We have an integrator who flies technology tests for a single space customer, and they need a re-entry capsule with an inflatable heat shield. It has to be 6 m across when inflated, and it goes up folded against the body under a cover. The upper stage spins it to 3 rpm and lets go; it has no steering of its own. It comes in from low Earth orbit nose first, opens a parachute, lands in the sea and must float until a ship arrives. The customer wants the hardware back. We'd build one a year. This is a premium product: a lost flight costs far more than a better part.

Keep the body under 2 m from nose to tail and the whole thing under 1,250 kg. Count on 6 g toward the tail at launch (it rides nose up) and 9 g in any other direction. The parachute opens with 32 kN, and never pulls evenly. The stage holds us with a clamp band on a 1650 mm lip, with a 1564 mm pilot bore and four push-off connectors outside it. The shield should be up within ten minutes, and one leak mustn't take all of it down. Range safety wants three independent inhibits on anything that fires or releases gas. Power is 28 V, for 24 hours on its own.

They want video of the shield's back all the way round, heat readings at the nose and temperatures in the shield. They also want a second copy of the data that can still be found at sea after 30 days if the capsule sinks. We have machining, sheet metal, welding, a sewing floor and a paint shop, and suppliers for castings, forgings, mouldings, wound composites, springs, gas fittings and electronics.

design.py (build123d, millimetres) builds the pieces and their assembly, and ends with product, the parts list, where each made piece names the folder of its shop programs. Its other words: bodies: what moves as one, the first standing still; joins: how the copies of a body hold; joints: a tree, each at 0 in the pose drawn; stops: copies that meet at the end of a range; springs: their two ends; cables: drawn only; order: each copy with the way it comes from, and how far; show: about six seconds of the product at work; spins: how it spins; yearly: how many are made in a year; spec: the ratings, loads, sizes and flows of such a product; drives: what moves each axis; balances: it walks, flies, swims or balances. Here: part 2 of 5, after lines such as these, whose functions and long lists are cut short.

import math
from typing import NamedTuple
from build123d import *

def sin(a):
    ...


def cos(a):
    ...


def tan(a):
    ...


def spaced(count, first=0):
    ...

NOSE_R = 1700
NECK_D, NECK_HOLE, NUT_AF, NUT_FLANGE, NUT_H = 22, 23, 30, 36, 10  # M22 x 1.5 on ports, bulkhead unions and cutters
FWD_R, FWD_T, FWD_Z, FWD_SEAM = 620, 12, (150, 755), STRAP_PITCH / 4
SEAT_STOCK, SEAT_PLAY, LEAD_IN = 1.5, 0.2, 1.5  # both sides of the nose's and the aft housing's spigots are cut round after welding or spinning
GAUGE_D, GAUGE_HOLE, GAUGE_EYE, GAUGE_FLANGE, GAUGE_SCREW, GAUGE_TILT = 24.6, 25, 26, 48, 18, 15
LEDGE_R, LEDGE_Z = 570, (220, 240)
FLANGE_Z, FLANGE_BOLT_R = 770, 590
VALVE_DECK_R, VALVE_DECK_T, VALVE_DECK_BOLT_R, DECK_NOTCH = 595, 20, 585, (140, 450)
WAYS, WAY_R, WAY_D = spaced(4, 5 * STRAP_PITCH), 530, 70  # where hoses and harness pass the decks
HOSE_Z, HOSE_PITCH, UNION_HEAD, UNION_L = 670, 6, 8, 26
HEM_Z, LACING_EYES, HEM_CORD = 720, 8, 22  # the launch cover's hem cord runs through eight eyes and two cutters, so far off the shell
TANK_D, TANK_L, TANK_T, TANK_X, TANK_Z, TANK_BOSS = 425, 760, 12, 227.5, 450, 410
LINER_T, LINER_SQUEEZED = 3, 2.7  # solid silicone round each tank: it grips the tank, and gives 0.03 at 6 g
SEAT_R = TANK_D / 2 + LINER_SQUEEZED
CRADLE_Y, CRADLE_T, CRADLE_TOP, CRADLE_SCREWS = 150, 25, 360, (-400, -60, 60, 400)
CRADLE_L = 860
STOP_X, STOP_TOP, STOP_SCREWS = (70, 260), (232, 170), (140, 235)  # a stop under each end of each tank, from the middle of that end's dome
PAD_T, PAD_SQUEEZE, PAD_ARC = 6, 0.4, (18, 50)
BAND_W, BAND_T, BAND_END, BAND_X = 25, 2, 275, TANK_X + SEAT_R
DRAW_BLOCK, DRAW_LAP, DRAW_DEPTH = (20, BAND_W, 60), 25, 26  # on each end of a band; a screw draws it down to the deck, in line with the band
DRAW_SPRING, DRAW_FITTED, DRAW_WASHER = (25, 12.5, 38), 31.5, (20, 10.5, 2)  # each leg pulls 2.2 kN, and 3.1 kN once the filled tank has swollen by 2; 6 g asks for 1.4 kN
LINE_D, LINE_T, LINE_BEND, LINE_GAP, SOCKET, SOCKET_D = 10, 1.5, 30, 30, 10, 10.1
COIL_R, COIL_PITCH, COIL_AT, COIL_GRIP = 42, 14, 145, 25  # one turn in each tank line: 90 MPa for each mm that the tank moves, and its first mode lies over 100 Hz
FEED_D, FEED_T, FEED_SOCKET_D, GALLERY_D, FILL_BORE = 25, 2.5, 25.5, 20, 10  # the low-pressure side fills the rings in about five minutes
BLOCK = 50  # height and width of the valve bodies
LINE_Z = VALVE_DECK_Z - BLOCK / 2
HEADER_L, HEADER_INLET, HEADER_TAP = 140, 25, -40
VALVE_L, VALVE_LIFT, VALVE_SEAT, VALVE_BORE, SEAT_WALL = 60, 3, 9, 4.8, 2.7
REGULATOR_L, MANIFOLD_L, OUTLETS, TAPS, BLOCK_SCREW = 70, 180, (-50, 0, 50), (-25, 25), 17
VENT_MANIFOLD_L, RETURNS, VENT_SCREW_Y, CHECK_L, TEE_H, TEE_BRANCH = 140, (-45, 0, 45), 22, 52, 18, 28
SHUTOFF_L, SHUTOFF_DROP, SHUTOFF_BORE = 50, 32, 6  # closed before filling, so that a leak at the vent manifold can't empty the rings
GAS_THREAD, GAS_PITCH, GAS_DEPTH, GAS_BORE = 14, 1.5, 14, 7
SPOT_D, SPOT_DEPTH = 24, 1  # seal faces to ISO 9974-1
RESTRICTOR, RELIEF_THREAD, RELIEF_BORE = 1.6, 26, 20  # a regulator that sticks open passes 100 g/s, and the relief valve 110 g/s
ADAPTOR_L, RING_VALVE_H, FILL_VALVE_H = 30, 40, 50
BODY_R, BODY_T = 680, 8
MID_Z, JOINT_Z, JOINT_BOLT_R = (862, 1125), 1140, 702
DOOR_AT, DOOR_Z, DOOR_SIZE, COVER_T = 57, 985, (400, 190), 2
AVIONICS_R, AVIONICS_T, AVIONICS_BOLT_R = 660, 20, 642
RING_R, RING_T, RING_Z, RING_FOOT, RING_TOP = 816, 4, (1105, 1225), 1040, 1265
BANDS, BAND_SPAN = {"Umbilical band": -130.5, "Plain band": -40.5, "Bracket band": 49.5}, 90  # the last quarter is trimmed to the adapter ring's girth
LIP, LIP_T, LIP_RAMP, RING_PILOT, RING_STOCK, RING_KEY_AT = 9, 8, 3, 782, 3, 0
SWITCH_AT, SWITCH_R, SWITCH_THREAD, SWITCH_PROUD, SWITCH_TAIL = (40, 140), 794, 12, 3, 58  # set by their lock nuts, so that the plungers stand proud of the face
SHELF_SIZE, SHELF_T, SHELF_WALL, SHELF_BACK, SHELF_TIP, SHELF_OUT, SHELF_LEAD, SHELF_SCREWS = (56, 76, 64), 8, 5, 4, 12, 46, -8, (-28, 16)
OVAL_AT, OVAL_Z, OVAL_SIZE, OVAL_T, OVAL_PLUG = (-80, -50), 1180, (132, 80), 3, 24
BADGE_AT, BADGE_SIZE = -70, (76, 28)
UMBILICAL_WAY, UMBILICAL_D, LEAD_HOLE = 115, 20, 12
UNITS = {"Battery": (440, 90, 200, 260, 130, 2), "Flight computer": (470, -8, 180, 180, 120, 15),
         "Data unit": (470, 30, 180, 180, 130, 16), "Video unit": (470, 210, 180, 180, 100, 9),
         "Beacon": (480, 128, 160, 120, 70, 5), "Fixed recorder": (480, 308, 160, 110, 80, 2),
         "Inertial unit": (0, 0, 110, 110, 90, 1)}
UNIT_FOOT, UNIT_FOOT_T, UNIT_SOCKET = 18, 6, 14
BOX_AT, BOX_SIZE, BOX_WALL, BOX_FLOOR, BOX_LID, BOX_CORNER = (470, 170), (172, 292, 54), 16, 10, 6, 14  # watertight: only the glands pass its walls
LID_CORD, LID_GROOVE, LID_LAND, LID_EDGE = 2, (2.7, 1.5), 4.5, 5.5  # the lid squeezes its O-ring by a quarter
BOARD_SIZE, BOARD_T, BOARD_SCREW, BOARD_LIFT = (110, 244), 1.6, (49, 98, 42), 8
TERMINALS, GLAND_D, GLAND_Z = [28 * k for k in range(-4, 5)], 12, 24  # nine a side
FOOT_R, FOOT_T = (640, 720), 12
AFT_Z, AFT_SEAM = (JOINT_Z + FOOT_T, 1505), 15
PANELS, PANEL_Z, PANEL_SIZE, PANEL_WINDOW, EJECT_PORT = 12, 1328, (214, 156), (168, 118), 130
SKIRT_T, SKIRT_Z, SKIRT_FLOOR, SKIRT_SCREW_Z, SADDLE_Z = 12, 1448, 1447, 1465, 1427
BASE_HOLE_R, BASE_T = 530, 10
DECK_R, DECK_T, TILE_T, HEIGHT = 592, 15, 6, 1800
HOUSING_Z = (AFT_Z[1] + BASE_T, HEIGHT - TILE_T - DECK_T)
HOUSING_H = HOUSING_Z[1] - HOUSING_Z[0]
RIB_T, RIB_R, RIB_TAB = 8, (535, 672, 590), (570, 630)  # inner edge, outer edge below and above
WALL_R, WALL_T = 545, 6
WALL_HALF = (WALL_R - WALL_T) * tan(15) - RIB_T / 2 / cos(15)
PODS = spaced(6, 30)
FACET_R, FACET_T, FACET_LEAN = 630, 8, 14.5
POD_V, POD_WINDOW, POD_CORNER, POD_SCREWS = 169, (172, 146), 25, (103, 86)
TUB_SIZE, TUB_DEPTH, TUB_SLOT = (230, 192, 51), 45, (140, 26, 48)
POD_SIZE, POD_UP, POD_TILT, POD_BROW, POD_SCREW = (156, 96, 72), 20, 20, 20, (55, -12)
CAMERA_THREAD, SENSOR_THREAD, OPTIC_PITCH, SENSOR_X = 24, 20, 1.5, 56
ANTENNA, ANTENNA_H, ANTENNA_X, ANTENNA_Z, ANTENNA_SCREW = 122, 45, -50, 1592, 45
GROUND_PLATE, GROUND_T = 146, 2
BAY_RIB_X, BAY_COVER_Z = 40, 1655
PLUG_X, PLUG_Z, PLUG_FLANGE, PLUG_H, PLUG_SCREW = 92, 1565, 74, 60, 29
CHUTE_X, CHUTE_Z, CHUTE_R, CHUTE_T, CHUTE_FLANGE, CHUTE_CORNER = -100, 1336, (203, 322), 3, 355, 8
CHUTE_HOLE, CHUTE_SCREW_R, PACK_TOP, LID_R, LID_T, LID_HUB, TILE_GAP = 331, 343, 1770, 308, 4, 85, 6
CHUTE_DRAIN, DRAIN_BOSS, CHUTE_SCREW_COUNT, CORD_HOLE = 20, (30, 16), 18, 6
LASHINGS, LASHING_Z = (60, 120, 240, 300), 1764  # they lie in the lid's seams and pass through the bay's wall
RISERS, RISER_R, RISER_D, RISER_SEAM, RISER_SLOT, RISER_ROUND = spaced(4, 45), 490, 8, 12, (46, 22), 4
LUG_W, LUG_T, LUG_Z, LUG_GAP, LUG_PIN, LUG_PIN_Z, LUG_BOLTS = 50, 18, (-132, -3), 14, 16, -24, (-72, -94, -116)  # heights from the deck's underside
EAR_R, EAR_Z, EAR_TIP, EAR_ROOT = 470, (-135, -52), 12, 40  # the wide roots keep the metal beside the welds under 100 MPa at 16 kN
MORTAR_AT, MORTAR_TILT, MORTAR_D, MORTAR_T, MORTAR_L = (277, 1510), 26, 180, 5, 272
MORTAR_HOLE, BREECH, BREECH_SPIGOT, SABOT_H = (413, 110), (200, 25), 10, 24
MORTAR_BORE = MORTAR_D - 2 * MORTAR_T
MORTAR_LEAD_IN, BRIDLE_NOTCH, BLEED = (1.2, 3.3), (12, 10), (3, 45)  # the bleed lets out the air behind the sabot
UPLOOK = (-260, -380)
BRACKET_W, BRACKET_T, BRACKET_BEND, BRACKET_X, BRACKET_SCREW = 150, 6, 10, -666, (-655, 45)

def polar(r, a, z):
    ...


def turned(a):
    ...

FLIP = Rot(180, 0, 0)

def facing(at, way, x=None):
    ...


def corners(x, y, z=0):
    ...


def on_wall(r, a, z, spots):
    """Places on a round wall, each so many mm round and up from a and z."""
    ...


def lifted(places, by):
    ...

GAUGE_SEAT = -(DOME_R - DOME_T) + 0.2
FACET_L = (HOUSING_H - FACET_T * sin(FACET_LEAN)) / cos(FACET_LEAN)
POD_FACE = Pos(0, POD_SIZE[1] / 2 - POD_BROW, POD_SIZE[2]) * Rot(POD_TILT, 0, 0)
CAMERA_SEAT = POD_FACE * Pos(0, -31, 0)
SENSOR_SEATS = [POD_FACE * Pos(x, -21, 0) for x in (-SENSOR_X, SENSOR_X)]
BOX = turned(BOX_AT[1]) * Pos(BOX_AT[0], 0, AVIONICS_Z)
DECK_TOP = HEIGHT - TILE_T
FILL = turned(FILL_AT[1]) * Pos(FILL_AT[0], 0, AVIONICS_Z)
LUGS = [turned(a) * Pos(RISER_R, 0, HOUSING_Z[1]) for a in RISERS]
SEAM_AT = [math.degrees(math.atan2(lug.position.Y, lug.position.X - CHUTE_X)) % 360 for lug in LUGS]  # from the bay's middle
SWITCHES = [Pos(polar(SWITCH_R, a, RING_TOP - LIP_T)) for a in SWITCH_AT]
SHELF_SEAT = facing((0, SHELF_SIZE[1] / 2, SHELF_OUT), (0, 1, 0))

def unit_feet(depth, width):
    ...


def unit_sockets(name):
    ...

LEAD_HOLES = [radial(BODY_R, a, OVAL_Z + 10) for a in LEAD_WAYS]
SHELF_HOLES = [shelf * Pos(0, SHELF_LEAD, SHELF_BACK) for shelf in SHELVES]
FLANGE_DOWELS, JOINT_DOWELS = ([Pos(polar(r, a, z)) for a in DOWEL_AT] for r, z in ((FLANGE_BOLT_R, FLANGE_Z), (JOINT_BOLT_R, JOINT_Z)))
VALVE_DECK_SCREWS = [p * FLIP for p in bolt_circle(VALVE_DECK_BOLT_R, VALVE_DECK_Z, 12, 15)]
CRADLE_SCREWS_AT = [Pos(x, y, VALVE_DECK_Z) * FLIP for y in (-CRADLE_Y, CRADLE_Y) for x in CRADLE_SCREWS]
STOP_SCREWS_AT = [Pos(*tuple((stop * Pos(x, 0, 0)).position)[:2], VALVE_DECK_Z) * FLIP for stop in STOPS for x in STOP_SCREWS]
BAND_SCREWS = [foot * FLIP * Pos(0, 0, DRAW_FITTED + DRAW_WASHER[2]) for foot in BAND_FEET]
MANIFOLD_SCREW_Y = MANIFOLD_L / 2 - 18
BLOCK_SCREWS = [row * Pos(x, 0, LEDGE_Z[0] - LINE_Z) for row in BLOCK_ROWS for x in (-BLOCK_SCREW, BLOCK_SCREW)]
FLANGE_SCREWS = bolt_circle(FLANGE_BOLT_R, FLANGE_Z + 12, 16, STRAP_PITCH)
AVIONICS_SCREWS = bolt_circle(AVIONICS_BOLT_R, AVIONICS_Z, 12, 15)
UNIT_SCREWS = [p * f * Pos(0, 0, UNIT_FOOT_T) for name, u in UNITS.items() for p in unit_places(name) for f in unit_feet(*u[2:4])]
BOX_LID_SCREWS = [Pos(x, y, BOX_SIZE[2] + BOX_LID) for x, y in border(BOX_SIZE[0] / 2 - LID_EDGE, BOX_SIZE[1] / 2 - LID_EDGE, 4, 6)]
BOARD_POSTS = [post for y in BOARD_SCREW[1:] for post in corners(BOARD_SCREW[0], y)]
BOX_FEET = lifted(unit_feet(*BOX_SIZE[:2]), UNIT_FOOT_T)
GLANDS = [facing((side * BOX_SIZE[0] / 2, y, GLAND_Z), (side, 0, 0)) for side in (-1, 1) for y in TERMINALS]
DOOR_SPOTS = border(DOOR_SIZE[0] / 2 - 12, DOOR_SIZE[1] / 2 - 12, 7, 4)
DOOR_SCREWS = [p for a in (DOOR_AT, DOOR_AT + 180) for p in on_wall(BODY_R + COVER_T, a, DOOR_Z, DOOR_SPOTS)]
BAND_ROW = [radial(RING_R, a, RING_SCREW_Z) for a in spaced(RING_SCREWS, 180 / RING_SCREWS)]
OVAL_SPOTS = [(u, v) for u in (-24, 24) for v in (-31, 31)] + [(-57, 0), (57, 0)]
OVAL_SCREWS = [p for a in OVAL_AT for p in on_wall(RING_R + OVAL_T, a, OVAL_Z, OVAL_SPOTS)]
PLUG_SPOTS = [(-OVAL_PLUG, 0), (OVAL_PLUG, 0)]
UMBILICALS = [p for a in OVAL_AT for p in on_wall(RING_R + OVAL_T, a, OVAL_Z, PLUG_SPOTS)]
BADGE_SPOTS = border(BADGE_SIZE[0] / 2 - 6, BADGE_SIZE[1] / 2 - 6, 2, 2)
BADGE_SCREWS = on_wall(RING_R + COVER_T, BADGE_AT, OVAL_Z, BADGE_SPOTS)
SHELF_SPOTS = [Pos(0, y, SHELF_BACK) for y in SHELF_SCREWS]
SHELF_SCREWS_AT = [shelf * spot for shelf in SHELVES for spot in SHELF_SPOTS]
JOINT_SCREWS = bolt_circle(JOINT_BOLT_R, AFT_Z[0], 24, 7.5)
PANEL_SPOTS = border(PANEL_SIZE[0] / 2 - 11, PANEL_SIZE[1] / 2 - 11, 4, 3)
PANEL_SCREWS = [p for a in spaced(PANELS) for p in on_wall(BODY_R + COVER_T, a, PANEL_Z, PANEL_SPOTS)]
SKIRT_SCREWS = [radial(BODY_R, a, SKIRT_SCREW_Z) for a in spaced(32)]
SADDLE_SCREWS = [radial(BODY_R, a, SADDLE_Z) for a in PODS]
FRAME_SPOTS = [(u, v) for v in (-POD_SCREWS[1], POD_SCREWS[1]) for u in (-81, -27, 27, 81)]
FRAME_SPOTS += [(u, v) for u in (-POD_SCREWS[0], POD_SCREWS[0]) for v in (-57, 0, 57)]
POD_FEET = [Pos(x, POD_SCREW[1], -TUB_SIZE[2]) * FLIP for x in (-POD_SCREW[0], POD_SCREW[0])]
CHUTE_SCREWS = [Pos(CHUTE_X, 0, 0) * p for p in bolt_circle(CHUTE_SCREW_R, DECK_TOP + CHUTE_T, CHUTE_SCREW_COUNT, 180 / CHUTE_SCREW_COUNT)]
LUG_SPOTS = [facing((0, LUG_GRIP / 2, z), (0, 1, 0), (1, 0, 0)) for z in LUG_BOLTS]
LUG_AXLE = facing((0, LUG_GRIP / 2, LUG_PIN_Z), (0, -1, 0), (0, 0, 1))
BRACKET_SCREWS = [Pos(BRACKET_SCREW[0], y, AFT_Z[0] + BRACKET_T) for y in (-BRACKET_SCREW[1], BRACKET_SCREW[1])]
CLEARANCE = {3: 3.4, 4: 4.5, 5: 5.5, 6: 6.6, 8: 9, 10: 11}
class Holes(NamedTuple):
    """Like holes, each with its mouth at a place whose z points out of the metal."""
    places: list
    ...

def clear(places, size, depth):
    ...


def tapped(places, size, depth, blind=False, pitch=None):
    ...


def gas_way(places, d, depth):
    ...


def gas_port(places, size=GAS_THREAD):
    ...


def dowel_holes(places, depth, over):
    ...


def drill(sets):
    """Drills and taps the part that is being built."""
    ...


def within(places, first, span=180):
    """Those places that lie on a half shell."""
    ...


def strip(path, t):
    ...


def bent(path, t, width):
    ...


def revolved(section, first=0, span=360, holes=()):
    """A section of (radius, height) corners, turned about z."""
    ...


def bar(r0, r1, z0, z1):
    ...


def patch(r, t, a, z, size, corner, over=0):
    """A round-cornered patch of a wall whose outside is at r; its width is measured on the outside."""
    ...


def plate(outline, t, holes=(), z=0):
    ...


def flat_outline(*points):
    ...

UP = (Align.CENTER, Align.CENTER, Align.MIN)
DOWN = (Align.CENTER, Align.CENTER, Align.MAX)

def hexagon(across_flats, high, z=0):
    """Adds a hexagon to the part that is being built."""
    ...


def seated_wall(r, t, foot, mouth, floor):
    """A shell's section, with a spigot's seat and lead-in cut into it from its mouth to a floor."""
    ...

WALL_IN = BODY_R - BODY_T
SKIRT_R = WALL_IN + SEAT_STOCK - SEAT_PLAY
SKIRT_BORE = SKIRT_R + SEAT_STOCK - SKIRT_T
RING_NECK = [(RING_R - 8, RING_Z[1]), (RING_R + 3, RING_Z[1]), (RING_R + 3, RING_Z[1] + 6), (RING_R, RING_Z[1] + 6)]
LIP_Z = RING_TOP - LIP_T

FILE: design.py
# name: section, holes
HOOPS = {
    "Deck ledge": (bar(LEDGE_R, FWD_R - FWD_T, *LEDGE_Z), [tapped(lifted(VALVE_DECK_SCREWS, -VALVE_DECK_T), 8, 20)]),
    "Forward flange": (bar(LEDGE_R, FWD_R, FWD_Z[1], FLANGE_Z), [tapped(lifted(FLANGE_SCREWS, -12), 8, 15), dowel_holes(FLANGE_DOWELS, 15, -0.02)]),
    "Transition ring": ([(LEDGE_R, FLANGE_Z), (FWD_R, FLANGE_Z), (BODY_R, MID_Z[0] - 15), (BODY_R, MID_Z[0]), (625, MID_Z[0]), (625, MID_Z[0] - 15),
                         (BODY_R - 18, MID_Z[0] - 15), (BODY_R - 18, MID_Z[0] - 20), (FWD_R - 5, FLANGE_Z + 12), (LEDGE_R, FLANGE_Z + 12)],
                        [clear(FLANGE_SCREWS, 8, 12), tapped(lifted(AVIONICS_SCREWS, -AVIONICS_T), 8, 15), dowel_holes(lifted(FLANGE_DOWELS, 12), 12, 0.03)]),
    "Adapter ring": ([(WALL_IN, MID_Z[1]), (722, MID_Z[1]), (RING_R - 6, 1075), (RING_R - 6, RING_FOOT), (RING_R + 4, RING_FOOT), (RING_R + 4, RING_Z[0] - 12),
                      (RING_R + 9, RING_Z[0] - 12), (RING_R + 9, RING_Z[0]), (RING_R - RING_T, RING_Z[0]), (RING_R - RING_T, JOINT_Z - 4), (RING_R - 12, JOINT_Z - 4),
                      (RING_R - 12, 1098), (RING_R - 19, 1098), (724, JOINT_Z), (WALL_IN, JOINT_Z)],
                     [tapped(lifted(JOINT_SCREWS, -FOOT_T), 8, 15), tapped(lifted(BAND_ROW, -RING_T), 4, 8), dowel_holes(JOINT_DOWELS, 15, -0.02)]),
    # the lip is gripped by the upper stage's clamp band
    "Clamp ring": ([*RING_NECK, (RING_R, LIP_Z - LIP_RAMP), (RING_R + LIP, LIP_Z), (RING_R + LIP, RING_TOP), (RING_PILOT + LEAD_IN, RING_TOP), (RING_PILOT, RING_TOP - LEAD_IN),
                    (RING_PILOT, LIP_Z), (RING_NECK[0][0], LIP_Z)],
                   [tapped(lifted(SWITCHES, LIP_T), SWITCH_THREAD, LIP_T, pitch=1), dowel_holes([Pos(polar(SWITCH_R, RING_KEY_AT, RING_TOP))], LIP_T, 0.03)]),
    "Foot ring": (bar(*FOOT_R, JOINT_Z, AFT_Z[0]), [clear(JOINT_SCREWS, 8, FOOT_T), tapped(lifted(BRACKET_SCREWS, -BRACKET_T), 8, FOOT_T),
                                                  dowel_holes(lifted(JOINT_DOWELS, FOOT_T), FOOT_T, 0.03)]),
    "Housing skirt": ([(SKIRT_BORE, SKIRT_Z), (SKIRT_R - LEAD_IN, SKIRT_Z), (SKIRT_R, SKIRT_Z + LEAD_IN), (SKIRT_R, AFT_Z[1]), (SKIRT_BORE, AFT_Z[1])],
                      [tapped(lifted(SKIRT_SCREWS, SKIRT_R - BODY_R), 6, SKIRT_T)]),
}


def make_hoop(name):
    section, holes = HOOPS[name]
    return revolved(section, holes=holes)


def valve_deck_holes():
    top = lambda places: [Pos(p.position.X, p.position.Y, VALVE_DECK_T) for p in places]
    return [clear(top(VALVE_DECK_SCREWS + CRADLE_SCREWS_AT + STOP_SCREWS_AT), 8, VALVE_DECK_T), clear(top(BLOCK_SCREWS), 6, VALVE_DECK_T), clear(top(BAND_SCREWS), 10, VALVE_DECK_T)]


def make_valve_deck():
    with BuildPart() as deck:
        with BuildSketch() as outline:
            Circle(VALVE_DECK_R)
            with Locations((0, -DECK_NOTCH[1] - 100)):
                RectangleRounded(DECK_NOTCH[0], 200, 15, mode=Mode.SUBTRACT)
            with PolarLocations(WAY_R, 4, WAYS[0]):
                Circle(WAY_D / 2, mode=Mode.SUBTRACT)
        extrude(amount=VALVE_DECK_T)
        drill(valve_deck_holes())
    return deck.part


def cradle_holes():
    return [tapped([facing((x, 0, 0), (0, -1, 0)) for x in CRADLE_SCREWS], 8, 18, True)]


def make_cradle():
    with BuildPart() as cradle:
        with BuildSketch():
            Rectangle(CRADLE_L, CRADLE_TOP - LEDGE_Z[0], align=(Align.CENTER, Align.MIN))
            with Locations(*((x, TANK_Z - LEDGE_Z[0]) for x in (-TANK_X, TANK_X))):
                Circle(SEAT_R, mode=Mode.SUBTRACT)
        extrude(amount=CRADLE_T / 2, both=True)
        drill(cradle_holes())
    return cradle.part


PAD_R = TANK_D / 2 - PAD_SQUEEZE + PAD_T


def stop_holes():
    return [tapped([facing((x, 0, 0), (0, -1, 0)) for x in STOP_SCREWS], 8, 18, True)]


def make_tank_stop():
    """Cups the tank's dome, and takes its 4 kN along the axis at 9 g."""
    with BuildPart() as stop:
        with BuildSketch():
            Polygon((STOP_X[0], 0), (STOP_X[1], 0), STOP_TOP, (STOP_X[0], STOP_TOP[1]), align=None)
            with Locations((0, TANK_Z - LEDGE_Z[0])):
                Circle(PAD_R, mode=Mode.SUBTRACT)
        extrude(amount=CRADLE_T / 2, both=True)
        drill(stop_holes())
    return stop.part


def make_stop_pad():
    return revolved(bar(PAD_R - PAD_T, PAD_R, -CRADLE_T / 2, CRADLE_T / 2), -sum(PAD_ARC), PAD_ARC[1])


TANK_BAND = [TANK_Z - BAND_END, (-90, SEAT_R), 2 * TANK_X, (-90, SEAT_R), TANK_Z - BAND_END]


def make_tank_band():
    return bent(TANK_BAND, BAND_T, BAND_W)


def draw_block_holes():
    return [tapped([Pos(0, 0, DRAW_LAP - DRAW_BLOCK[2]) * FLIP], 10, DRAW_DEPTH, True)]


def make_draw_block():
    """The band's end stands on z = 0, and is welded to the step; the tapped hole lies in the band's plane."""
    with BuildPart() as block:
        with Locations((0, 0, DRAW_LAP)):
            Box(*DRAW_BLOCK, align=DOWN)
        with Locations((-BAND_T / 2, 0, 0)):
            Box(DRAW_BLOCK[0], 2 * BAND_W, DRAW_LAP, align=(Align.MIN, Align.CENTER, Align.MIN), mode=Mode.SUBTRACT)
        drill(draw_block_holes())
    return block.part


def make_band_spring():
    return revolved(bar(DRAW_SPRING[1] / 2, DRAW_SPRING[0] / 2, 0, DRAW_FITTED))


def make_band_washer():
    return revolved(bar(DRAW_WASHER[1] / 2, DRAW_WASHER[0] / 2, 0, DRAW_WASHER[2]))


def make_tank_liner():
    return revolved(bar(TANK_D / 2, TANK_D / 2 + LINER_T, -BAND_W / 2, BAND_W / 2))


def make_tank():
    """Along z, its boss on top."""
    with BuildPart() as tank:
        with BuildSketch(Plane.XZ):
            SlotOverall(TANK_L, TANK_D, rotation=90)
            Rectangle(50, TANK_BOSS, align=(Align.CENTER, Align.MIN))
            SlotOverall(TANK_L - 2 * TANK_T, TANK_D - 2 * TANK_T, rotation=90, mode=Mode.SUBTRACT)
            split(bisect_by=Plane.YZ)
        revolve(axis=Axis.Z)
        drill([Holes([Pos(0, 0, TANK_BOSS)], SOCKET_D, SOCKET, blind=True), Holes([Pos(0, 0, TANK_BOSS)], GAS_BORE, 50)])
    return tank.part


TANK_LINE_SPAN = math.hypot(TANK_X - HEADER_INLET, TANK_Z - LINE_Z)
TANK_LINE_LEG, COIL_LEAN = 35, math.degrees(math.asin(COIL_PITCH / 4 / COIL_R))


def make_tank_line():
    """A U from the tank's boss to the header, with one coil in its back; both ends lie on x = 0."""
    leg, span = TANK_LINE_LEG + LINE_BEND, TANK_LINE_SPAN
    start, end = (leg, COIL_AT), (leg + COIL_PITCH, COIL_AT - COIL_GRIP)
    far = [(leg + COIL_PITCH / 2, y, -2 * COIL_R * cos(COIL_LEAN)) for _, y in (start, end)]
    with BuildPart() as line:
        with BuildLine():
            FilletPolyline((0, 0), (leg, 0), start, radius=LINE_BEND)
            TangentArc(start, far[0], tangent=(0, 1, 0))
            Line(*far)
            TangentArc(far[1], end, tangent=(0, -1, 0))
            FilletPolyline(end, (leg + COIL_PITCH, span), (0, span), radius=LINE_BEND)
        with BuildSketch(Plane.YZ):
            Circle(LINE_D / 2)
            Circle(LINE_D / 2 - LINE_T, mode=Mode.SUBTRACT)
        sweep()
    return line.part


def make_link_tube(d, wall):
    with BuildPart() as tube:
        Cylinder(d / 2, LINE_GAP + 2 * SOCKET)
        Hole(d / 2 - wall)
    return tube.part


def sockets(length, xs=(0,), ends=(-1, 1)):
    return [facing((x, end * length / 2, 0), (0, end, 0), (1, 0, 1)) for end in ends for x in xs]


def block_feet(*ys):
    return tapped([Pos(x, y, BLOCK / 2) for y in ys for x in (-BLOCK_SCREW, BLOCK_SCREW)], 6, 12, True)


HEADER_ENDS = [facing((end * HEADER_L / 2, 0, 0), (end, 0, 0)) for end in (1, -1)]
HEADER_GAUGE = facing((HEADER_TAP, BLOCK / 2, 0), (0, 1, 0), (1, 0, 0))
HEADER_SEATS = lifted([HEADER_ENDS[1], HEADER_GAUGE], -SPOT_DEPTH)
MANIFOLD_OUTLETS = [facing((side * BLOCK / 2, y, 0), (side, 0, 0), (0, 0, -1)) for side in (1, -1) for y in OUTLETS]
MANIFOLD_TAPS = [Pos(0, y, -BLOCK / 2) * FLIP for y in TAPS]
RETURN_PORTS = [facing((side * BLOCK / 2, y, 0), (side, 0, 0), (0, 0, -1)) for side in (1, -1) for y in RETURNS]


def header_holes():
    lines = sockets(BLOCK, (-HEADER_INLET, HEADER_INLET), (-1,)) + sockets(BLOCK, ends=(1,))
    return [gas_port(HEADER_SEATS), gas_way([HEADER_ENDS[0], *lines], SOCKET_D, SOCKET), Holes(HEADER_ENDS, GAS_BORE, HEADER_L / 2 + 1, blind=True),
            Holes([HEADER_GAUGE, *lines], GAS_BORE - 1, BLOCK / 2 - 1, blind=True), block_feet(14)]


def make_header():
    with BuildPart() as header:
        Box(HEADER_L, BLOCK, BLOCK)
        with Locations(*HEADER_SEATS):
            Cylinder(SPOT_D / 2, SPOT_DEPTH, align=UP, mode=Mode.SUBTRACT)
        drill(header_holes())
    return header.part


def manifold_holes():
    inlet = sockets(MANIFOLD_L, ends=(-1,))
    return [gas_way(inlet, FEED_SOCKET_D, SOCKET), gas_way(inlet, GALLERY_D, MANIFOLD_L / 2 + OUTLETS[-1] + GAS_THREAD / 2),
            gas_port(MANIFOLD_TAPS[:1], RELIEF_THREAD), gas_port(MANIFOLD_OUTLETS + MANIFOLD_TAPS[1:]), block_feet(-MANIFOLD_SCREW_Y, MANIFOLD_SCREW_Y)]


def make_manifold():
    with BuildPart() as manifold:
        Box(BLOCK, MANIFOLD_L, BLOCK)
        drill(manifold_holes())
    return manifold.part


def vent_manifold_holes():
    outlet = sockets(VENT_MANIFOLD_L, ends=(1,))
    return [gas_way(outlet, FEED_SOCKET_D, SOCKET), gas_way(outlet, GALLERY_D, VENT_MANIFOLD_L / 2 + RETURNS[-1] + GAS_THREAD / 2), gas_port(RETURN_PORTS), block_feet(-VENT_SCREW_Y, VENT_SCREW_Y)]


def make_vent_manifold():
    with BuildPart() as manifold:
        Box(BLOCK, VENT_MANIFOLD_L, BLOCK)
        drill(vent_manifold_holes())
    return manifold.part


VALVE_SOCKET = facing((22, 0, -60), (1, 0, 0))
VALVE_INLET, VALVE_OUTLET = sockets(VALVE_L)
COIL_SOCKETS = [VALVE_SOCKET, turned(180) * VALVE_SOCKET]


def chamber_r(bore):
    return 1.5 * bore + SEAT_WALL + 0.1


def solenoid_valve(bore, ends, coil_sockets):
    """Gas runs along y, down to the seat and out beside it; the coil hangs below."""
    beside = bore + SEAT_WALL
    with BuildPart() as valve:
        Box(BLOCK, VALVE_L, BLOCK)
        Cylinder(22, 80, align=DOWN)
        with Locations(*coil_sockets):
            Cylinder(6, 24)
        with Locations((0, 0, -VALVE_SEAT)):
            Cylinder(chamber_r(bore), 50 + VALVE_LIFT, align=DOWN, mode=Mode.SUBTRACT)
        with Locations((0, 0, 0), (0, beside, 0)):
            Cylinder(bore / 2, VALVE_SEAT + 1, align=DOWN, mode=Mode.SUBTRACT)
        drill([*ends, Holes([VALVE_INLET], bore + 1.2, VALVE_L / 2, blind=True), Holes([VALVE_OUTLET], bore + 1.2, VALVE_L / 2 - beside + 0.5, blind=True), block_feet(0)])
    return valve.part


def make_valve_body():
    return solenoid_valve(VALVE_BORE, [Holes([VALVE_INLET, VALVE_OUTLET], SOCKET_D, SOCKET, blind=True)], COIL_SOCKETS[:1])


def make_ascent_valve():
    return solenoid_valve(FILL_BORE, [Holes([VALVE_INLET], FEED_SOCKET_D, SOCKET, blind=True), stud_port(VALVE_OUTLET)], COIL_SOCKETS)


def make_valve_plunger(bore):
    r, poppet = chamber_r(bore) - 0.05, bore / 2 + 2.1
    return revolved([(0, 0), (0, -50), (r, -50), (r, -8), (poppet, -8), (poppet, 0)])


def make_regulator():
    with BuildPart() as regulator:
        Box(BLOCK + 14, REGULATOR_L, BLOCK)
        add(revolved([(0, -25), (0, -90), (6, -90), (6, -75), (18, -75), (30, -50), (30, -25)]))
        inlet, outlet = sockets(REGULATOR_L)
        drill([Holes([inlet], SOCKET_D, SOCKET, blind=True), Holes([outlet], FEED_SOCKET_D, SOCKET, blind=True), Holes([inlet], 6, 25, blind=True),
               Holes([inlet], RESTRICTOR, REGULATOR_L), Holes([outlet], GALLERY_D, REGULATOR_L / 2, blind=True), block_feet(0)])
    return regulator.part


def gas_stud(d=GAS_THREAD, across_flats=19):
    """Starts a gas fitting: its stud, and a hexagon with a captive face seal (ISO 9974-2)."""
    Cylinder(d / 2, GAS_DEPTH - 2, align=DOWN)
    hexagon(across_flats, 8)


def stud_port(place):
    """The tapped port of a bought fitting."""
    return Holes([place], GAS_THREAD, GAS_DEPTH, blind=True)


def screw_in(body_d, body_l, tail_d, tail_l, bore=0):
    with BuildPart() as fitting:
        gas_stud()
        Cylinder(body_d / 2, body_l, align=UP)
        Cylinder(tail_d / 2, body_l + tail_l, align=UP)
        if bore:
            Hole(bore / 2)
    return fitting.part


# name: body diameter and length, tail diameter and length, bore
FITTINGS = {"Return valve": (16, 32, 9, 3, 6), "Hose fitting": (18, 28, 16, 3, FILL_BORE), "Transducer": (18, 40, 8, 8, 0),
            "Charging hose end": (13, 28, 9, 3, 5), "Vent hose end": (13, 28, 9, 3, 5)}


def make_fitting(name):
    return screw_in(*FITTINGS[name])


def tail(name):
    return sum(FITTINGS[name][1:4:2])


def make_check_valve():
    with BuildPart() as valve:
        gas_stud()
        Cylinder(9.5, CHECK_L, align=UP)
        hexagon(19, 10, CHECK_L - 10)
        drill([stud_port(Pos(0, 0, CHECK_L))])
        Hole(FILL_BORE / 2)
    return valve.part


SHUTOFF_SOCKET = facing((SHUTOFF_DROP, 0, SHUTOFF_L / 2), (1, 0, 0), (0, 1, 0))


def make_shutoff_valve():
    """Drawn open, as it rides up; its coils hang below, and the return valve screws into its end."""
    with BuildPart() as valve:
        gas_stud()
        Cylinder(9.5, SHUTOFF_L, align=UP)
        hexagon(19, 10, SHUTOFF_L - 10)
        with Locations(SHUTOFF_SOCKET):
            Cylinder(10, SHUTOFF_DROP, align=DOWN)
        drill([stud_port(Pos(0, 0, SHUTOFF_L))])
        Hole(SHUTOFF_BORE / 2)
    return valve.part


TEE_SIDE = facing((TEE_BRANCH, 0, TEE_H), (1, 0, 0))


def make_ring_tee():
    """The fill hose leaves along z, and the return hose along x."""
    with BuildPart() as tee:
        add(make_fitting("Hose fitting"))
        with Locations(TEE_SIDE):
            Cylinder(6, TEE_BRANCH - 6, align=DOWN)
        drill([Holes([TEE_SIDE], 6, TEE_BRANCH, blind=True)])
    return tee.part


def make_relief_valve():
    with BuildPart() as valve:
        gas_stud(RELIEF_THREAD, 32)
        Cylinder(15, 50, align=UP)
        drill([Holes([Pos(0, 0, 2 - GAS_DEPTH) * FLIP], RELIEF_BORE, 22, blind=True)])
    return valve.part


def make_ring_valve():
    """Its poppet and dump knob lie across it; the ring's transducer screws into its top."""
    with BuildPart() as valve:
        gas_stud()
        Cylinder(9.5, RING_VALVE_H, align=UP)
        hexagon(19, 10, RING_VALVE_H - 10)
        with Locations(facing((0, 0, 18), (0, 1, 0))):
            Cylinder(8, 40)
        drill([stud_port(Pos(0, 0, RING_VALVE_H)), Holes([Pos(0, 0, RING_VALVE_H)], FILL_BORE, RING_VALVE_H + GAS_DEPTH)])
    return valve.part


def make_fill_valve():
    """Its stud is blind; the hose comes in at the top, and the capped nipple faces the door."""
    with BuildPart() as valve:
        gas_stud()
        with Locations((0, 0, 8)):
            Cylinder(15, FILL_VALVE_H - 8, align=UP)
        with Locations(facing((0, 0, FILL_VALVE_H - 14), (1, 0, 0))):
            Cylinder(7, 45, align=UP)
        drill([stud_port(Pos(0, 0, FILL_VALVE_H))])
    return valve.part


def make_union():
    """Its head lies inside the shell, on z = 0."""
    with BuildPart() as union:
        hexagon(27, UNION_HEAD)
        Cylinder(NECK_D / 2, UNION_L, align=DOWN)
        drill([stud_port(Pos(0, 0, UNION_HEAD)), stud_port(Pos(0, 0, -UNION_L) * FLIP)])
        Hole(FILL_BORE / 2)
    return union.part


def make_weld_adaptor():
    with BuildPart() as adaptor:
        with Locations((0, 0, -SOCKET)):
            Cylinder(LINE_D / 2, SOCKET + LINE_GAP, align=UP)
        hexagon(22, ADAPTOR_L, LINE_GAP)
        drill([stud_port(Pos(0, 0, LINE_GAP + ADAPTOR_L))])
        Hole(LINE_D / 2 - LINE_T)
    return adaptor.part


def make_vent_tee():
    """Its two jets cancel, and run along the shell clear of the rings."""
    with BuildPart() as tee:
        gas_stud()
        Cylinder(9, 30, align=UP)
        with Locations(facing((0, 0, 20), (1, 0, 0))):
            Cylinder(7, 44)
        drill([Holes([facing((22, 0, 20), (1, 0, 0))], GAS_BORE + 1, 44), Holes([Pos(0, 0, 2 - GAS_DEPTH) * FLIP], GAS_BORE, 32, blind=True)])
    return tee.part


CUTTER_TAIL = 45


def make_cover_cutter():
    """Its cartridge and socket lie inside the shell; the hem cord passes through its barrel outside."""
    with BuildPart() as cutter:
        hexagon(27, UNION_HEAD)
        Cylinder(7, CUTTER_TAIL, align=UP)
        Cylinder(NECK_D / 2, UNION_L, align=DOWN)
        Cylinder(8, FWD_T + HEM_CORD + 10, align=DOWN)
        drill([Holes([facing((8, 0, -FWD_T - HEM_CORD), (1, 0, 0))], CORD_HOLE, 16)])
    return cutter.part


def make_lacing_eye():
    with BuildPart() as eye:
        Cylinder(4, FWD_T - 1, align=DOWN)
        Cylinder(8, HEM_CORD - 9, align=UP)
        with Locations(facing((0, 0, HEM_CORD), (1, 0, 0))):
            Torus(9, 3)
    return eye.part


ELBOW_H, ELBOW_L = 17, 30


def make_hose_elbow():
    with BuildPart() as elbow:
        gas_stud()
        Cylinder(9, ELBOW_H + 9, align=UP)
        ferrule = facing((ELBOW_L, 0, ELBOW_H), (1, 0, 0))
        with Locations(ferrule):
            Cylinder(8, ELBOW_L, align=DOWN)
        drill([Holes([ferrule], FILL_BORE, ELBOW_L, blind=True), Holes([Pos(0, 0, 2 - GAS_DEPTH) * FLIP], FILL_BORE + 0.5, GAS_DEPTH + ELBOW_H + 4, blind=True)])
    return elbow.part


def make_gauge():
    """Its face lies flush with the blanket."""
    with BuildPart() as gauge:
        Cylinder(GAUGE_D / 2, NOSE_R + GAUGE_SEAT, align=DOWN)
        Cylinder(GAUGE_FLANGE / 2, 6, align=UP)
        Cylinder(7, 24, align=UP)
        drill([clear([Pos(0, y, 6) for y in (-GAUGE_SCREW, GAUGE_SCREW)], 4, 6)])
    return gauge.part


# ---------------------------------------------------------------- mid segment
DOOR_WINDOW = (DOOR_SIZE[0] - 50, DOOR_SIZE[1] - 50)


def mid_shell_holes():
    return [tapped(lifted(within(DOOR_SCREWS, 0), -COVER_T), 4, BODY_T)]


def make_mid_shell():
    with BuildPart() as shell:
        add(revolved(bar(WALL_IN, BODY_R, *MID_Z), 0, 180))
        add(patch(BODY_R, BODY_T, DOOR_AT, DOOR_Z, DOOR_WINDOW, 20, 1), mode=Mode.SUBTRACT)
        drill(mid_shell_holes())
    return shell.part


# name: radius it lies on, thickness, size, corner, [(spots, diameter)]
COVERS = {"Door": (BODY_R, COVER_T, DOOR_SIZE, 12, [(DOOR_SPOTS, CLEARANCE[4])]),
          "Access panel": (BODY_R, COVER_T, PANEL_SIZE, 10, [(PANEL_SPOTS, CLEARANCE[4])]),
          "Port panel": (BODY_R, COVER_T, PANEL_SIZE, 10, [(PANEL_SPOTS, CLEARANCE[4]), ([(0, 0)], EJECT_PORT)]),
          "Oval plate": (RING_R, OVAL_T, OVAL_SIZE, OVAL_SIZE[1] / 2 - 1, [(OVAL_SPOTS, CLEARANCE[4]), (PLUG_SPOTS, UMBILICAL_D + 0.5)]),
          "Tag plate": (RING_R, COVER_T, BADGE_SIZE, 4, [(BADGE_SPOTS, CLEARANCE[4])])}


def make_cover(name):
    r, t, size, corner, holes = COVERS[name]
    with BuildPart() as cover:
        add(patch(r + t, t, 0, 0, size, corner))
        drill([Holes(on_wall(r + t, 0, 0, spots), d, t + 3) for spots, d in holes])
    return cover.part


def band_holes(first):
    own = lambda places: within(places, first, BAND_SPAN)
    fittings = lifted(OVAL_SCREWS, -OVAL_T) + lifted(BADGE_SCREWS, -COVER_T) + lifted(SHELF_SCREWS_AT, -SHELF_BACK)
    sets = [clear(own(BAND_ROW), 4, RING_T), tapped(own(fittings), 4, RING_T), tapped(own(lifted(UMBILICALS, -OVAL_T)), UMBILICAL_D, RING_T + 1, pitch=1),
            Holes(own(lifted(SHELF_HOLES, -SHELF_BACK)), LEAD_HOLE, RING_T)]
    return [h for h in sets if h.places]


def make_band(name):
    first = BANDS[name]
    return revolved(bar(RING_R - RING_T, RING_R, *RING_Z), first, BAND_SPAN, band_holes(first))


def shelf_sketches():
    """The side, and the pocket between the gussets."""
    wide, high, out = SHELF_SIZE
    with BuildSketch(Plane.YZ) as side:
        Polygon((-high / 2, 0), (high / 2, 0), (high / 2, out), (high / 2 - SHELF_TIP, out), (-high / 2, SHELF_TIP), align=None)
    with BuildSketch(Plane.XY.offset(SHELF_BACK)) as pocket, Locations((0, high / 2 - SHELF_T)):
        RectangleRounded(wide - 2 * SHELF_WALL, high + 6, 11, align=(Align.CENTER, Align.MAX))
    return side.sketch, pocket.sketch


def shelf_holes():
    return [clear(SHELF_SPOTS, 4, SHELF_BACK), Holes([Pos(0, SHELF_LEAD, SHELF_BACK)], LEAD_HOLE, SHELF_BACK), tapped([SHELF_SEAT], UMBILICAL_D, SHELF_T + 2, pitch=1)]


def make_separation_bracket():
    with BuildPart() as bracket:
        side, pocket = shelf_sketches()
        extrude(side, SHELF_SIZE[0] / 2, both=True)
        extrude(pocket, SHELF_SIZE[2], mode=Mode.SUBTRACT)
        drill(shelf_holes())
    return bracket.part

def make_separation_switch():
    """z = 0 is the back of the clamp ring's flange."""
    r, barrel, tip = SWITCH_THREAD / 2, LIP_T - 1, LIP_T + SWITCH_PROUD
    return revolved([(0, -SWITCH_TAIL), (5, -SWITCH_TAIL), (5, 8 - SWITCH_TAIL), (9, 8 - SWITCH_TAIL), (9, -14), (r, -14), (r, barrel), (3, barrel), (3, tip - 1), (2, tip), (0, tip)])


def make_switch_nut():
    with BuildPart() as nut:
        Cylinder(10, 4, align=UP)
        with PolarLocations(10, 4):
            Box(3, 3, 10, mode=Mode.SUBTRACT)
        Hole(SWITCH_THREAD / 2)
    return nut.part


def avionics_deck_holes():
    top = lambda places: [Pos(p.position.X, p.position.Y, AVIONICS_T) for p in places]
    return [clear(top(AVIONICS_SCREWS), 8, AVIONICS_T), tapped(top(UNIT_SCREWS + [BOX * p for p in BOX_FEET]), 6, AVIONICS_T),
            tapped(top([FILL]), GAS_THREAD, AVIONICS_T, pitch=GAS_PITCH)]


def make_avionics_deck():
    with BuildPart() as deck:
        with BuildSketch():
            Circle(AVIONICS_R)
            with PolarLocations(WAY_R, 4, WAYS[0]):
                Circle(WAY_D / 2, mode=Mode.SUBTRACT)
        extrude(amount=AVIONICS_T)
        drill(avionics_deck_holes())
    return deck.part


def make_unit(name):
    """A sealed avionics box with two feet and its circular sockets."""
    _, _, depth, width, high, _ = UNITS[name]
    with BuildPart() as unit:
        with BuildSketch():
            RectangleRounded(depth, width, 5)
        extrude(amount=high)
        Box(depth, width + 2 * UNIT_FOOT, UNIT_FOOT_T, align=UP)
        with Locations(*unit_sockets(name)):
            Cylinder(8, UNIT_SOCKET, align=UP)
        drill([clear(lifted(unit_feet(depth, width), UNIT_FOOT_T), 6, UNIT_FOOT_T)])
    return unit.part


def box_room(wider=0):
    with BuildSketch() as room:
        RectangleRounded(BOX_SIZE[0] + 2 * (wider - BOX_WALL), BOX_SIZE[1] + 2 * (wider - BOX_WALL), BOX_CORNER + wider)
    return room.sketch


def box_outline(foot=0):
    with BuildSketch() as outline:
        RectangleRounded(BOX_SIZE[0], BOX_SIZE[1] + 2 * foot, 6)
    return outline.sketch


def lid_groove():
    """Its inner and its outer wall."""
    return [box_room(LID_LAND + side * LID_GROOVE[0] / 2) for side in (-1, 1)]


def power_box_holes():
    return [clear(BOX_FEET, 6, UNIT_FOOT_T), tapped(lifted(BOARD_POSTS, BOX_FLOOR), 3, 5.5, True), tapped(lifted(BOX_LID_SCREWS, -BOX_LID), 4, 12, True),
            tapped(GLANDS, GLAND_D, BOX_WALL, pitch=1.5)]


def make_power_box():
    inner, outer = lid_groove()
    with BuildPart() as box:
        extrude(box_outline(UNIT_FOOT), UNIT_FOOT_T)
        extrude(box_outline(), BOX_SIZE[2])
        extrude(Pos(0, 0, BOX_FLOOR) * box_room(), BOX_SIZE[2], mode=Mode.SUBTRACT)
        extrude(Pos(0, 0, BOX_SIZE[2]) * (outer - inner), -LID_GROOVE[1], mode=Mode.SUBTRACT)
        drill(power_box_holes())
    return box.part


def make_lid_seal():
    way = box_room(LID_LAND).wire()
    with BuildPart() as seal:
        with BuildSketch(Plane(way @ 0, z_dir=way % 0)):
            Circle(LID_CORD / 2)
        sweep(path=way)
    return seal.part


def power_lid_holes():
    return [clear(lifted(BOX_LID_SCREWS, -BOX_SIZE[2]), 4, BOX_LID)]


def make_power_lid():
    return plate(box_outline(), BOX_LID, power_lid_holes())


def make_power_board():
    with BuildPart() as board:
        Box(*BOARD_SIZE, BOARD_T, align=UP)
        with Locations(*BOARD_POSTS):
            Hole(1.6)
    return board.part


def make_standoff():
    with BuildPart() as post:
        with BuildSketch():
            RegularPolygon(2.75, 6, major_radius=False)
        extrude(amount=BOARD_LIFT)
        Cylinder(1.5, 5, align=DOWN)
        with Locations((0, 0, BOARD_LIFT)):
            Hole(1.5, 6)
    return post.part


def make_gland():
    with BuildPart() as gland:
        Cylinder(GLAND_D / 2, 8, align=DOWN)
        with BuildSketch():
            RegularPolygon(7.5, 6, major_radius=False)
        extrude(amount=5)
        Cylinder(7, 18, align=UP)
        Hole(3.25)
    return gland.part


def make_grommet(hole, wall):
    r = hole / 2 + 0.1
    return revolved([(r - 2.6, -wall - 2), (r - 1, -wall - 2), (r, -wall), (r, 0), (r + 3, 0), (r + 3, 2.5), (r - 2.6, 2.5)])


def make_umbilical():
    return revolved([(0, -26), (8, -26), (8, -12), (UMBILICAL_D / 2, -12), (UMBILICAL_D / 2, 0), (15, 0), (15, 3), (11, 3), (11, 12), (8, 12), (8, 3), (0, 3)])


# ---------------------------------------------------------------- aft segment
def aft_shell_holes():
    half = lambda places: within(places, AFT_SEAM)
    return [tapped(half(lifted(PANEL_SCREWS, -COVER_T)), 4, BODY_T), clear(half(SKIRT_SCREWS), 6, BODY_T), clear(half(SADDLE_SCREWS), 5, BODY_T), Holes(half(LEAD_HOLES), LEAD_HOLE, BODY_T)]


AFT_WINDOWS = [a for a in spaced(PANELS) if AFT_SEAM < a < AFT_SEAM + 180]


def make_aft_shell():
    with BuildPart() as shell:
        add(revolved(seated_wall(BODY_R, BODY_T, *AFT_Z, SKIRT_FLOOR), AFT_SEAM, 180))
        add([patch(BODY_R, BODY_T, a, PANEL_Z, PANEL_WINDOW, 15, 1) for a in AFT_WINDOWS], mode=Mode.SUBTRACT)
        drill(aft_shell_holes())
    return shell.part


def make_saddle():
    with BuildPart() as saddle:
        Box(12, 34, 42, align=DOWN)
        drill([Holes([Pos()], 5, 11, blind=True), Holes([facing((6, 0, -25), (1, 0, 0))], 26, 12)])
    return saddle.part


RIBS = [a + side for a in PODS for side in (-15, 15)]
PLAIN_RIBS = [a for a in RIBS if a not in RISERS]


def make_housing_base():
    with BuildPart() as base:
        with BuildSketch():
            Circle(BODY_R)
            Circle(BASE_HOLE_R, mode=Mode.SUBTRACT)
            with PolarLocations(sum(RIB_TAB) / 2, len(RIBS), RIBS[0]):
                SlotCenterToCenter(RIB_TAB[1] - RIB_TAB[0], RIB_T + 0.4, mode=Mode.SUBTRACT)
        extrude(amount=BASE_T)
    return base.part


RIB_OUTLINE = [(RIB_R[0], 0), (RIB_TAB[0], 0), (RIB_TAB[0], 2 - BASE_T), (RIB_TAB[1], 2 - BASE_T), (RIB_TAB[1], 0), (RIB_R[1], 0), (RIB_R[2], HOUSING_H), (RIB_R[0], HOUSING_H)]


def make_rib():
    return plate(flat_outline(*RIB_OUTLINE), RIB_T, z=-RIB_T / 2)


def riser_rib_holes():
    return [clear([Pos(RISER_R, HOUSING_H + z, RIB_T / 2) for z in LUG_BOLTS], 8, RIB_T)]


def make_riser_rib():
    """Its ear takes a riser's pull in its own plane, down to the base and past the deck."""
    low, high = (HOUSING_H + z for z in EAR_Z)
    with BuildPart() as rib:
        with BuildSketch() as outline:
            Polygon(*RIB_OUTLINE, (RIB_R[0], high), (EAR_R, high), (EAR_R, low), align=None)
            for x, radius in ((EAR_R, EAR_TIP), (RIB_R[0], EAR_ROOT)):
                fillet([v for v in outline.vertices() if abs(v.X - x) < 1 and low - 1 < v.Y < high + 1], radius)
        extrude(amount=RIB_T / 2, both=True)
        drill(riser_rib_holes())
    return rib.part


def make_bay_rib():
    return plate(flat_outline((WALL_R, 0), (RIB_R[1] - 2, 0), (RIB_R[2] - 2, HOUSING_H), (WALL_R, HOUSING_H)), RIB_T, z=-RIB_T / 2)


def wall_outline():
    return flat_outline(*bar(-WALL_HALF, WALL_HALF, 0, HOUSING_H))


def make_bay_wall():
    return plate(wall_outline(), WALL_T, z=-WALL_T / 2)


def antenna_wall_holes():
    antenna, plug = (Pos(x, z - HOUSING_Z[0], WALL_T / 2) for x, z in ((ANTENNA_X, ANTENNA_Z), (PLUG_X, PLUG_Z)))
    return [clear([antenna * c for c in corners(ANTENNA_SCREW, ANTENNA_SCREW)], 5, WALL_T), Holes([antenna, plug], 20, WALL_T),
            tapped([plug * c for c in corners(PLUG_SCREW, PLUG_SCREW)], 4, WALL_T)]


def make_antenna_wall():
    return plate(wall_outline(), WALL_T, antenna_wall_holes(), -WALL_T / 2)


def rib_gap(r):
    """From the middle of a bay to a rib's side, so far out from the axis."""
    return r * tan(15) - RIB_T / 2 / cos(15)


def facet_outline(v):
    half = rib_gap(FACET_R - FACET_T * cos(FACET_LEAN) - v * sin(FACET_LEAN))
    return half, v


def make_pod_facet():
    (low, _), (high, top) = facet_outline(0), facet_outline(FACET_L)
    with BuildPart() as facet:
        with BuildSketch():
            Polygon((-low, 0), (low, 0), (high, top), (-high, top), align=None)
            with Locations((0, POD_V)):
                RectangleRounded(*POD_WINDOW, POD_CORNER, mode=Mode.SUBTRACT)
        extrude(amount=-FACET_T)
        drill(facet_holes())
    return facet.part


def facet_holes():
    return [clear([Pos(u, POD_V + v, 0) for u, v in FRAME_SPOTS], 5, FACET_T)]


HOOD_T = 4
HOOD_L = (HOUSING_Z[1] - BAY_COVER_Z) / cos(FACET_LEAN)
HOOD_R = RIB_R[2] - 24  # at its upper edge


def make_bay_hood():
    """Closes the upper half of a test connector's bay; it hangs from its upper edge."""
    near = BAY_RIB_X + RIB_T / 2
    inner = HOOD_R - HOOD_T * cos(FACET_LEAN)
    with BuildPart() as hood:
        with BuildSketch():
            Polygon((near, 0), (near, -HOOD_L), (rib_gap(inner + HOOD_L * sin(FACET_LEAN)), -HOOD_L), (rib_gap(inner), 0), align=None)
            with Locations((PLUG_X + 6, 25 - HOOD_L)):
                Circle(6, mode=Mode.SUBTRACT)
        extrude(amount=HOOD_T / 2, both=True)
    return hood.part


def aft_deck_holes():
    top = lambda places: [Pos(p.position.X, p.position.Y, DECK_T) for p in places]
    return [tapped(top(CHUTE_SCREWS), 6, DECK_T), tapped([Pos(*UPLOOK, DECK_T)], CAMERA_THREAD, DECK_T, pitch=OPTIC_PITCH)]


def deck_outline(chute_r, camera_r=0):
    with BuildSketch() as outline:
        Circle(DECK_R)
        for at, r in (((CHUTE_X, 0), chute_r), ((MORTAR_HOLE[0], 0), MORTAR_HOLE[1]), (UPLOOK, camera_r)):
            if r:
                with Locations(at):
                    Circle(r, mode=Mode.SUBTRACT)
    return outline.sketch


def riser_slots():
    with BuildSketch() as slots, Locations(*lifted(LUGS, -HOUSING_Z[1])):
        SlotOverall(*RISER_SLOT)
    return slots.sketch


def make_aft_deck():
    with BuildPart() as deck:
        extrude(deck_outline(CHUTE_HOLE), DECK_T)
        extrude(riser_slots(), DECK_T, mode=Mode.SUBTRACT)
        fillet(deck.edges(Select.LAST).group_by(Axis.Z)[-1], RISER_ROUND)
        drill(aft_deck_holes())
    return deck.part


def lug_holes():
    return [clear(LUG_SPOTS, 8, LUG_T), Holes([LUG_AXLE * FLIP], LUG_PIN, LUG_T)]


def lug_outline():
    with BuildSketch(Plane.XZ.offset(-RIB_T / 2)) as outline, Locations((0, sum(LUG_Z) / 2)):
        RectangleRounded(LUG_W, LUG_Z[1] - LUG_Z[0], 8)
    return outline.sketch


def make_riser_lug():
    """One of a pair, on the +y side of a rib's ear; above the ear it stands back for the riser's eye."""
    with BuildPart() as lug:
        extrude(lug_outline(), LUG_T, dir=(0, 1, 0))
        with Locations((0, 0, EAR_Z[1])):
            Box(2 * LUG_W, LUG_GAP, -EAR_Z[1], align=UP, mode=Mode.SUBTRACT)
        drill(lug_holes())
    return lug.part


def sector(half, gap=TILE_GAP):
    """A wedge about +x whose sides stand back by half a gap."""
    tip = gap / 2 / sin(half)
    return flat_outline((tip, 0), (tip + 1200 * cos(half), -1200 * sin(half)), (tip + 1200 * cos(half), 1200 * sin(half)))


# name: the seams that it lies between
DECK_TILES = dict(zip(("Mortar tile", "Side tile", "End tile", "Camera tile"), zip([SEAM_AT[-1] - 360, *SEAM_AT], SEAM_AT)))


def make_deck_tile(name):
    first, last = DECK_TILES[name]
    with BuildPart() as tile:
        with BuildSketch():
            add(deck_outline(CHUTE_FLANGE + 2, 22))
            add(Pos(CHUTE_X, 0) * turned((first + last) / 2) * sector((last - first) / 2, RISER_SEAM), mode=Mode.INTERSECT)
            add(riser_slots(), mode=Mode.SUBTRACT)
            Rectangle(MORTAR_HOLE[0], TILE_GAP, align=(Align.MIN, Align.CENTER), mode=Mode.SUBTRACT)  # the bridle's channel
        extrude(amount=TILE_T / 2, both=True)
    return tile.part


def make_lid_tile():
    with BuildPart() as tile:
        with BuildSketch():
            Circle(LID_R - TILE_GAP)
            Circle(LID_HUB + TILE_GAP, mode=Mode.SUBTRACT)
            add(sector(30), mode=Mode.INTERSECT)
        extrude(amount=TILE_T)
    return tile.part


def make_hub_tile():
    with BuildPart() as tile:
        Cylinder(LID_HUB, TILE_T, align=UP)
    return tile.part


def make_chute_lid():
    with BuildPart() as lid:
        Cylinder(LID_R, LID_T, align=UP)
        with Locations((LID_HUB + TILE_GAP / 2, 0)):
            Hole(CORD_HOLE / 2)
    return lid.part


CHUTE_WALL = math.degrees(math.atan2(DECK_TOP - CHUTE_Z, CHUTE_R[1] - CHUTE_R[0]))
CHUTE_SLANT = (DECK_TOP + CHUTE_T - CHUTE_Z - (2 * CHUTE_CORNER + CHUTE_T) * (1 - cos(CHUTE_WALL))) / sin(CHUTE_WALL)
CHUTE_FLOOR = CHUTE_R[0] - 7
CHUTE_BRIM = CHUTE_FLANGE - CHUTE_FLOOR - (2 * CHUTE_CORNER + CHUTE_T) * sin(CHUTE_WALL) - CHUTE_SLANT * cos(CHUTE_WALL)
CHUTE_BAY = [CHUTE_FLOOR, (CHUTE_WALL, CHUTE_CORNER), CHUTE_SLANT, (-CHUTE_WALL, CHUTE_CORNER), CHUTE_BRIM]


def bay_radius(z):
    return CHUTE_FLOOR + CHUTE_CORNER * tan(CHUTE_WALL / 2) + z / tan(CHUTE_WALL)


# on the inside of the bay's wall, z pointing outward
LASHING_SEATS = [turned(a) * facing((bay_radius(LASHING_Z - CHUTE_Z), 0, LASHING_Z - CHUTE_Z), (sin(CHUTE_WALL), 0, -cos(CHUTE_WALL)), (0, 1, 0)) for a in LASHINGS]


def chute_bay_holes():
    return [clear([Pos(-CHUTE_X, 0, -CHUTE_Z) * p for p in CHUTE_SCREWS], 6, CHUTE_T), Holes(lifted(LASHING_SEATS, CHUTE_T), CORD_HOLE, CHUTE_T), Holes([Pos()], CHUTE_DRAIN, CHUTE_T)]


def make_chute_bay():
    with BuildPart() as bay:
        revolve(Plane.XZ * Pos(0, -CHUTE_T) * strip(CHUTE_BAY, CHUTE_T), Axis.Z)
        drill(chute_bay_holes())
    return bay.part


def make_drain_boss():
    return revolved(bar(GAS_THREAD / 2, DRAIN_BOSS[0] / 2, -DRAIN_BOSS[1], 0))


def make_main_pack():
    """Pressed to the shape of its bay."""
    high = PACK_TOP - CHUTE_Z
    wall = [(bay_radius(z) - 0.1, z) for z in (12, high - 12)]
    return revolved([(0, 0), (CHUTE_FLOOR - 2, 0), *wall, (LID_R, high), (0, high)])


# ---------------------------------------------------------------- camera pods, antennas
def tub_sketches():
    """Outside, recess and lead slot."""
    with BuildSketch() as outside:
        RectangleRounded(*TUB_SIZE[:2], 16)
    with BuildSketch() as recess:
        RectangleRounded(*POD_WINDOW, POD_CORNER)
    with BuildSketch() as slot, Locations((0, TUB_SLOT[2])):
        SlotOverall(*TUB_SLOT[:2])
    return outside.sketch, recess.sketch, slot.sketch


def tub_holes():
    return [tapped([Pos(u, v, 0) for u, v in FRAME_SPOTS], 5, 11, True), clear(POD_FEET, 6, TUB_SIZE[2] - TUB_DEPTH)]


def make_pod_tub():
    with BuildPart() as tub:
        outside, recess, slot = tub_sketches()
        extrude(outside, -TUB_SIZE[2])
        extrude(recess, -TUB_DEPTH, mode=Mode.SUBTRACT)
        extrude(slot, -TUB_SIZE[2], mode=Mode.SUBTRACT)
        drill(tub_holes())
    return tub.part


def pod_outline():
    with BuildSketch() as outline:
        RectangleRounded(*POD_SIZE[:2], 12)
    return outline.sketch


def pod_holes():
    feet = [Pos(0, -POD_UP, TUB_SIZE[2]) * p for p in POD_FEET]
    return [tapped(feet, 6, 12, True), tapped([CAMERA_SEAT], CAMERA_THREAD, 18, True, OPTIC_PITCH), tapped(SENSOR_SEATS, SENSOR_THREAD, 16, True, OPTIC_PITCH),
            Holes([CAMERA_SEAT], 14, 69), Holes(SENSOR_SEATS, 8, 72)]


def make_pod():
    with BuildPart() as pod:
        extrude(pod_outline(), POD_SIZE[2])
        split(bisect_by=Plane(POD_FACE), keep=Keep.BOTTOM)
        drill(pod_holes())
    return pod.part


def optic(thread, flange, high, lens):
    return revolved([(0, -14), (thread / 2, -14), (thread / 2, 0), (flange / 2, 0), (flange / 2, high - 1), (flange / 2 - 1, high), (lens / 2 + 2, high), (lens / 2, 1), (0, 1)])


def make_camera():
    return optic(CAMERA_THREAD, 40, 6, 16)


def make_sensor():
    return optic(SENSOR_THREAD, 30, 5, 18)


def make_lens():
    return revolved([(0, 0), (8, 0), (8, 3), (5, 4.5), (0, 5)])


def make_antenna():
    with BuildPart() as antenna:
        Box(ANTENNA, ANTENNA, 14, align=UP)
        with BuildSketch(Plane.XY.offset(14)):
            Rectangle(ANTENNA - 16, ANTENNA - 16)
        extrude(amount=ANTENNA_H - 14, taper=20)
        Cylinder(6, 16, align=DOWN)
        drill([Holes([c * FLIP for c in corners(ANTENNA_SCREW, ANTENNA_SCREW)], 5, 11, blind=True)])
    return antenna.part


def make_ground_plate():
    with BuildPart() as ground:
        with BuildSketch():
            RectangleRounded(GROUND_PLATE, GROUND_PLATE, 5)
        extrude(amount=GROUND_T)
        drill([clear(corners(ANTENNA_SCREW, ANTENNA_SCREW, GROUND_T), 5, GROUND_T), Holes([Pos(0, 0, GROUND_T)], 20, GROUND_T)])
    return ground.part


def make_radome():
    with BuildPart() as radome:
        Box(ANTENNA / 2, ANTENNA / 2, 4, align=UP)
        chamfer(radome.edges().group_by(Axis.Z)[-1], 2)
    return radome.part


def make_test_plug():
    with BuildPart() as plug:
        with BuildSketch():
            RectangleRounded(PLUG_FLANGE, PLUG_FLANGE, 6)
        extrude(amount=PLUG_H)
        Cylinder(28, PLUG_H + 14, align=UP)
        with Locations((0, 0, PLUG_H + 4)):
            Cylinder(23, 10, align=UP, mode=Mode.SUBTRACT)
            Cylinder(17, 12, align=UP)
        Cylinder(8, 16, align=DOWN)
        drill([clear(corners(PLUG_SCREW, PLUG_SCREW, PLUG_H), 4, PLUG_H)])
    return plug.part


# ---------------------------------------------------------------- mortar
MORTAR_SECTION = [(MORTAR_BORE / 2, 0), (MORTAR_D / 2, 0), (MORTAR_D / 2, MORTAR_L), (MORTAR_BORE / 2 + MORTAR_LEAD_IN[0], MORTAR_L), (MORTAR_BORE / 2, MORTAR_L - MORTAR_LEAD_IN[1])]


def make_mortar_tube():
    return revolved(MORTAR_SECTION)
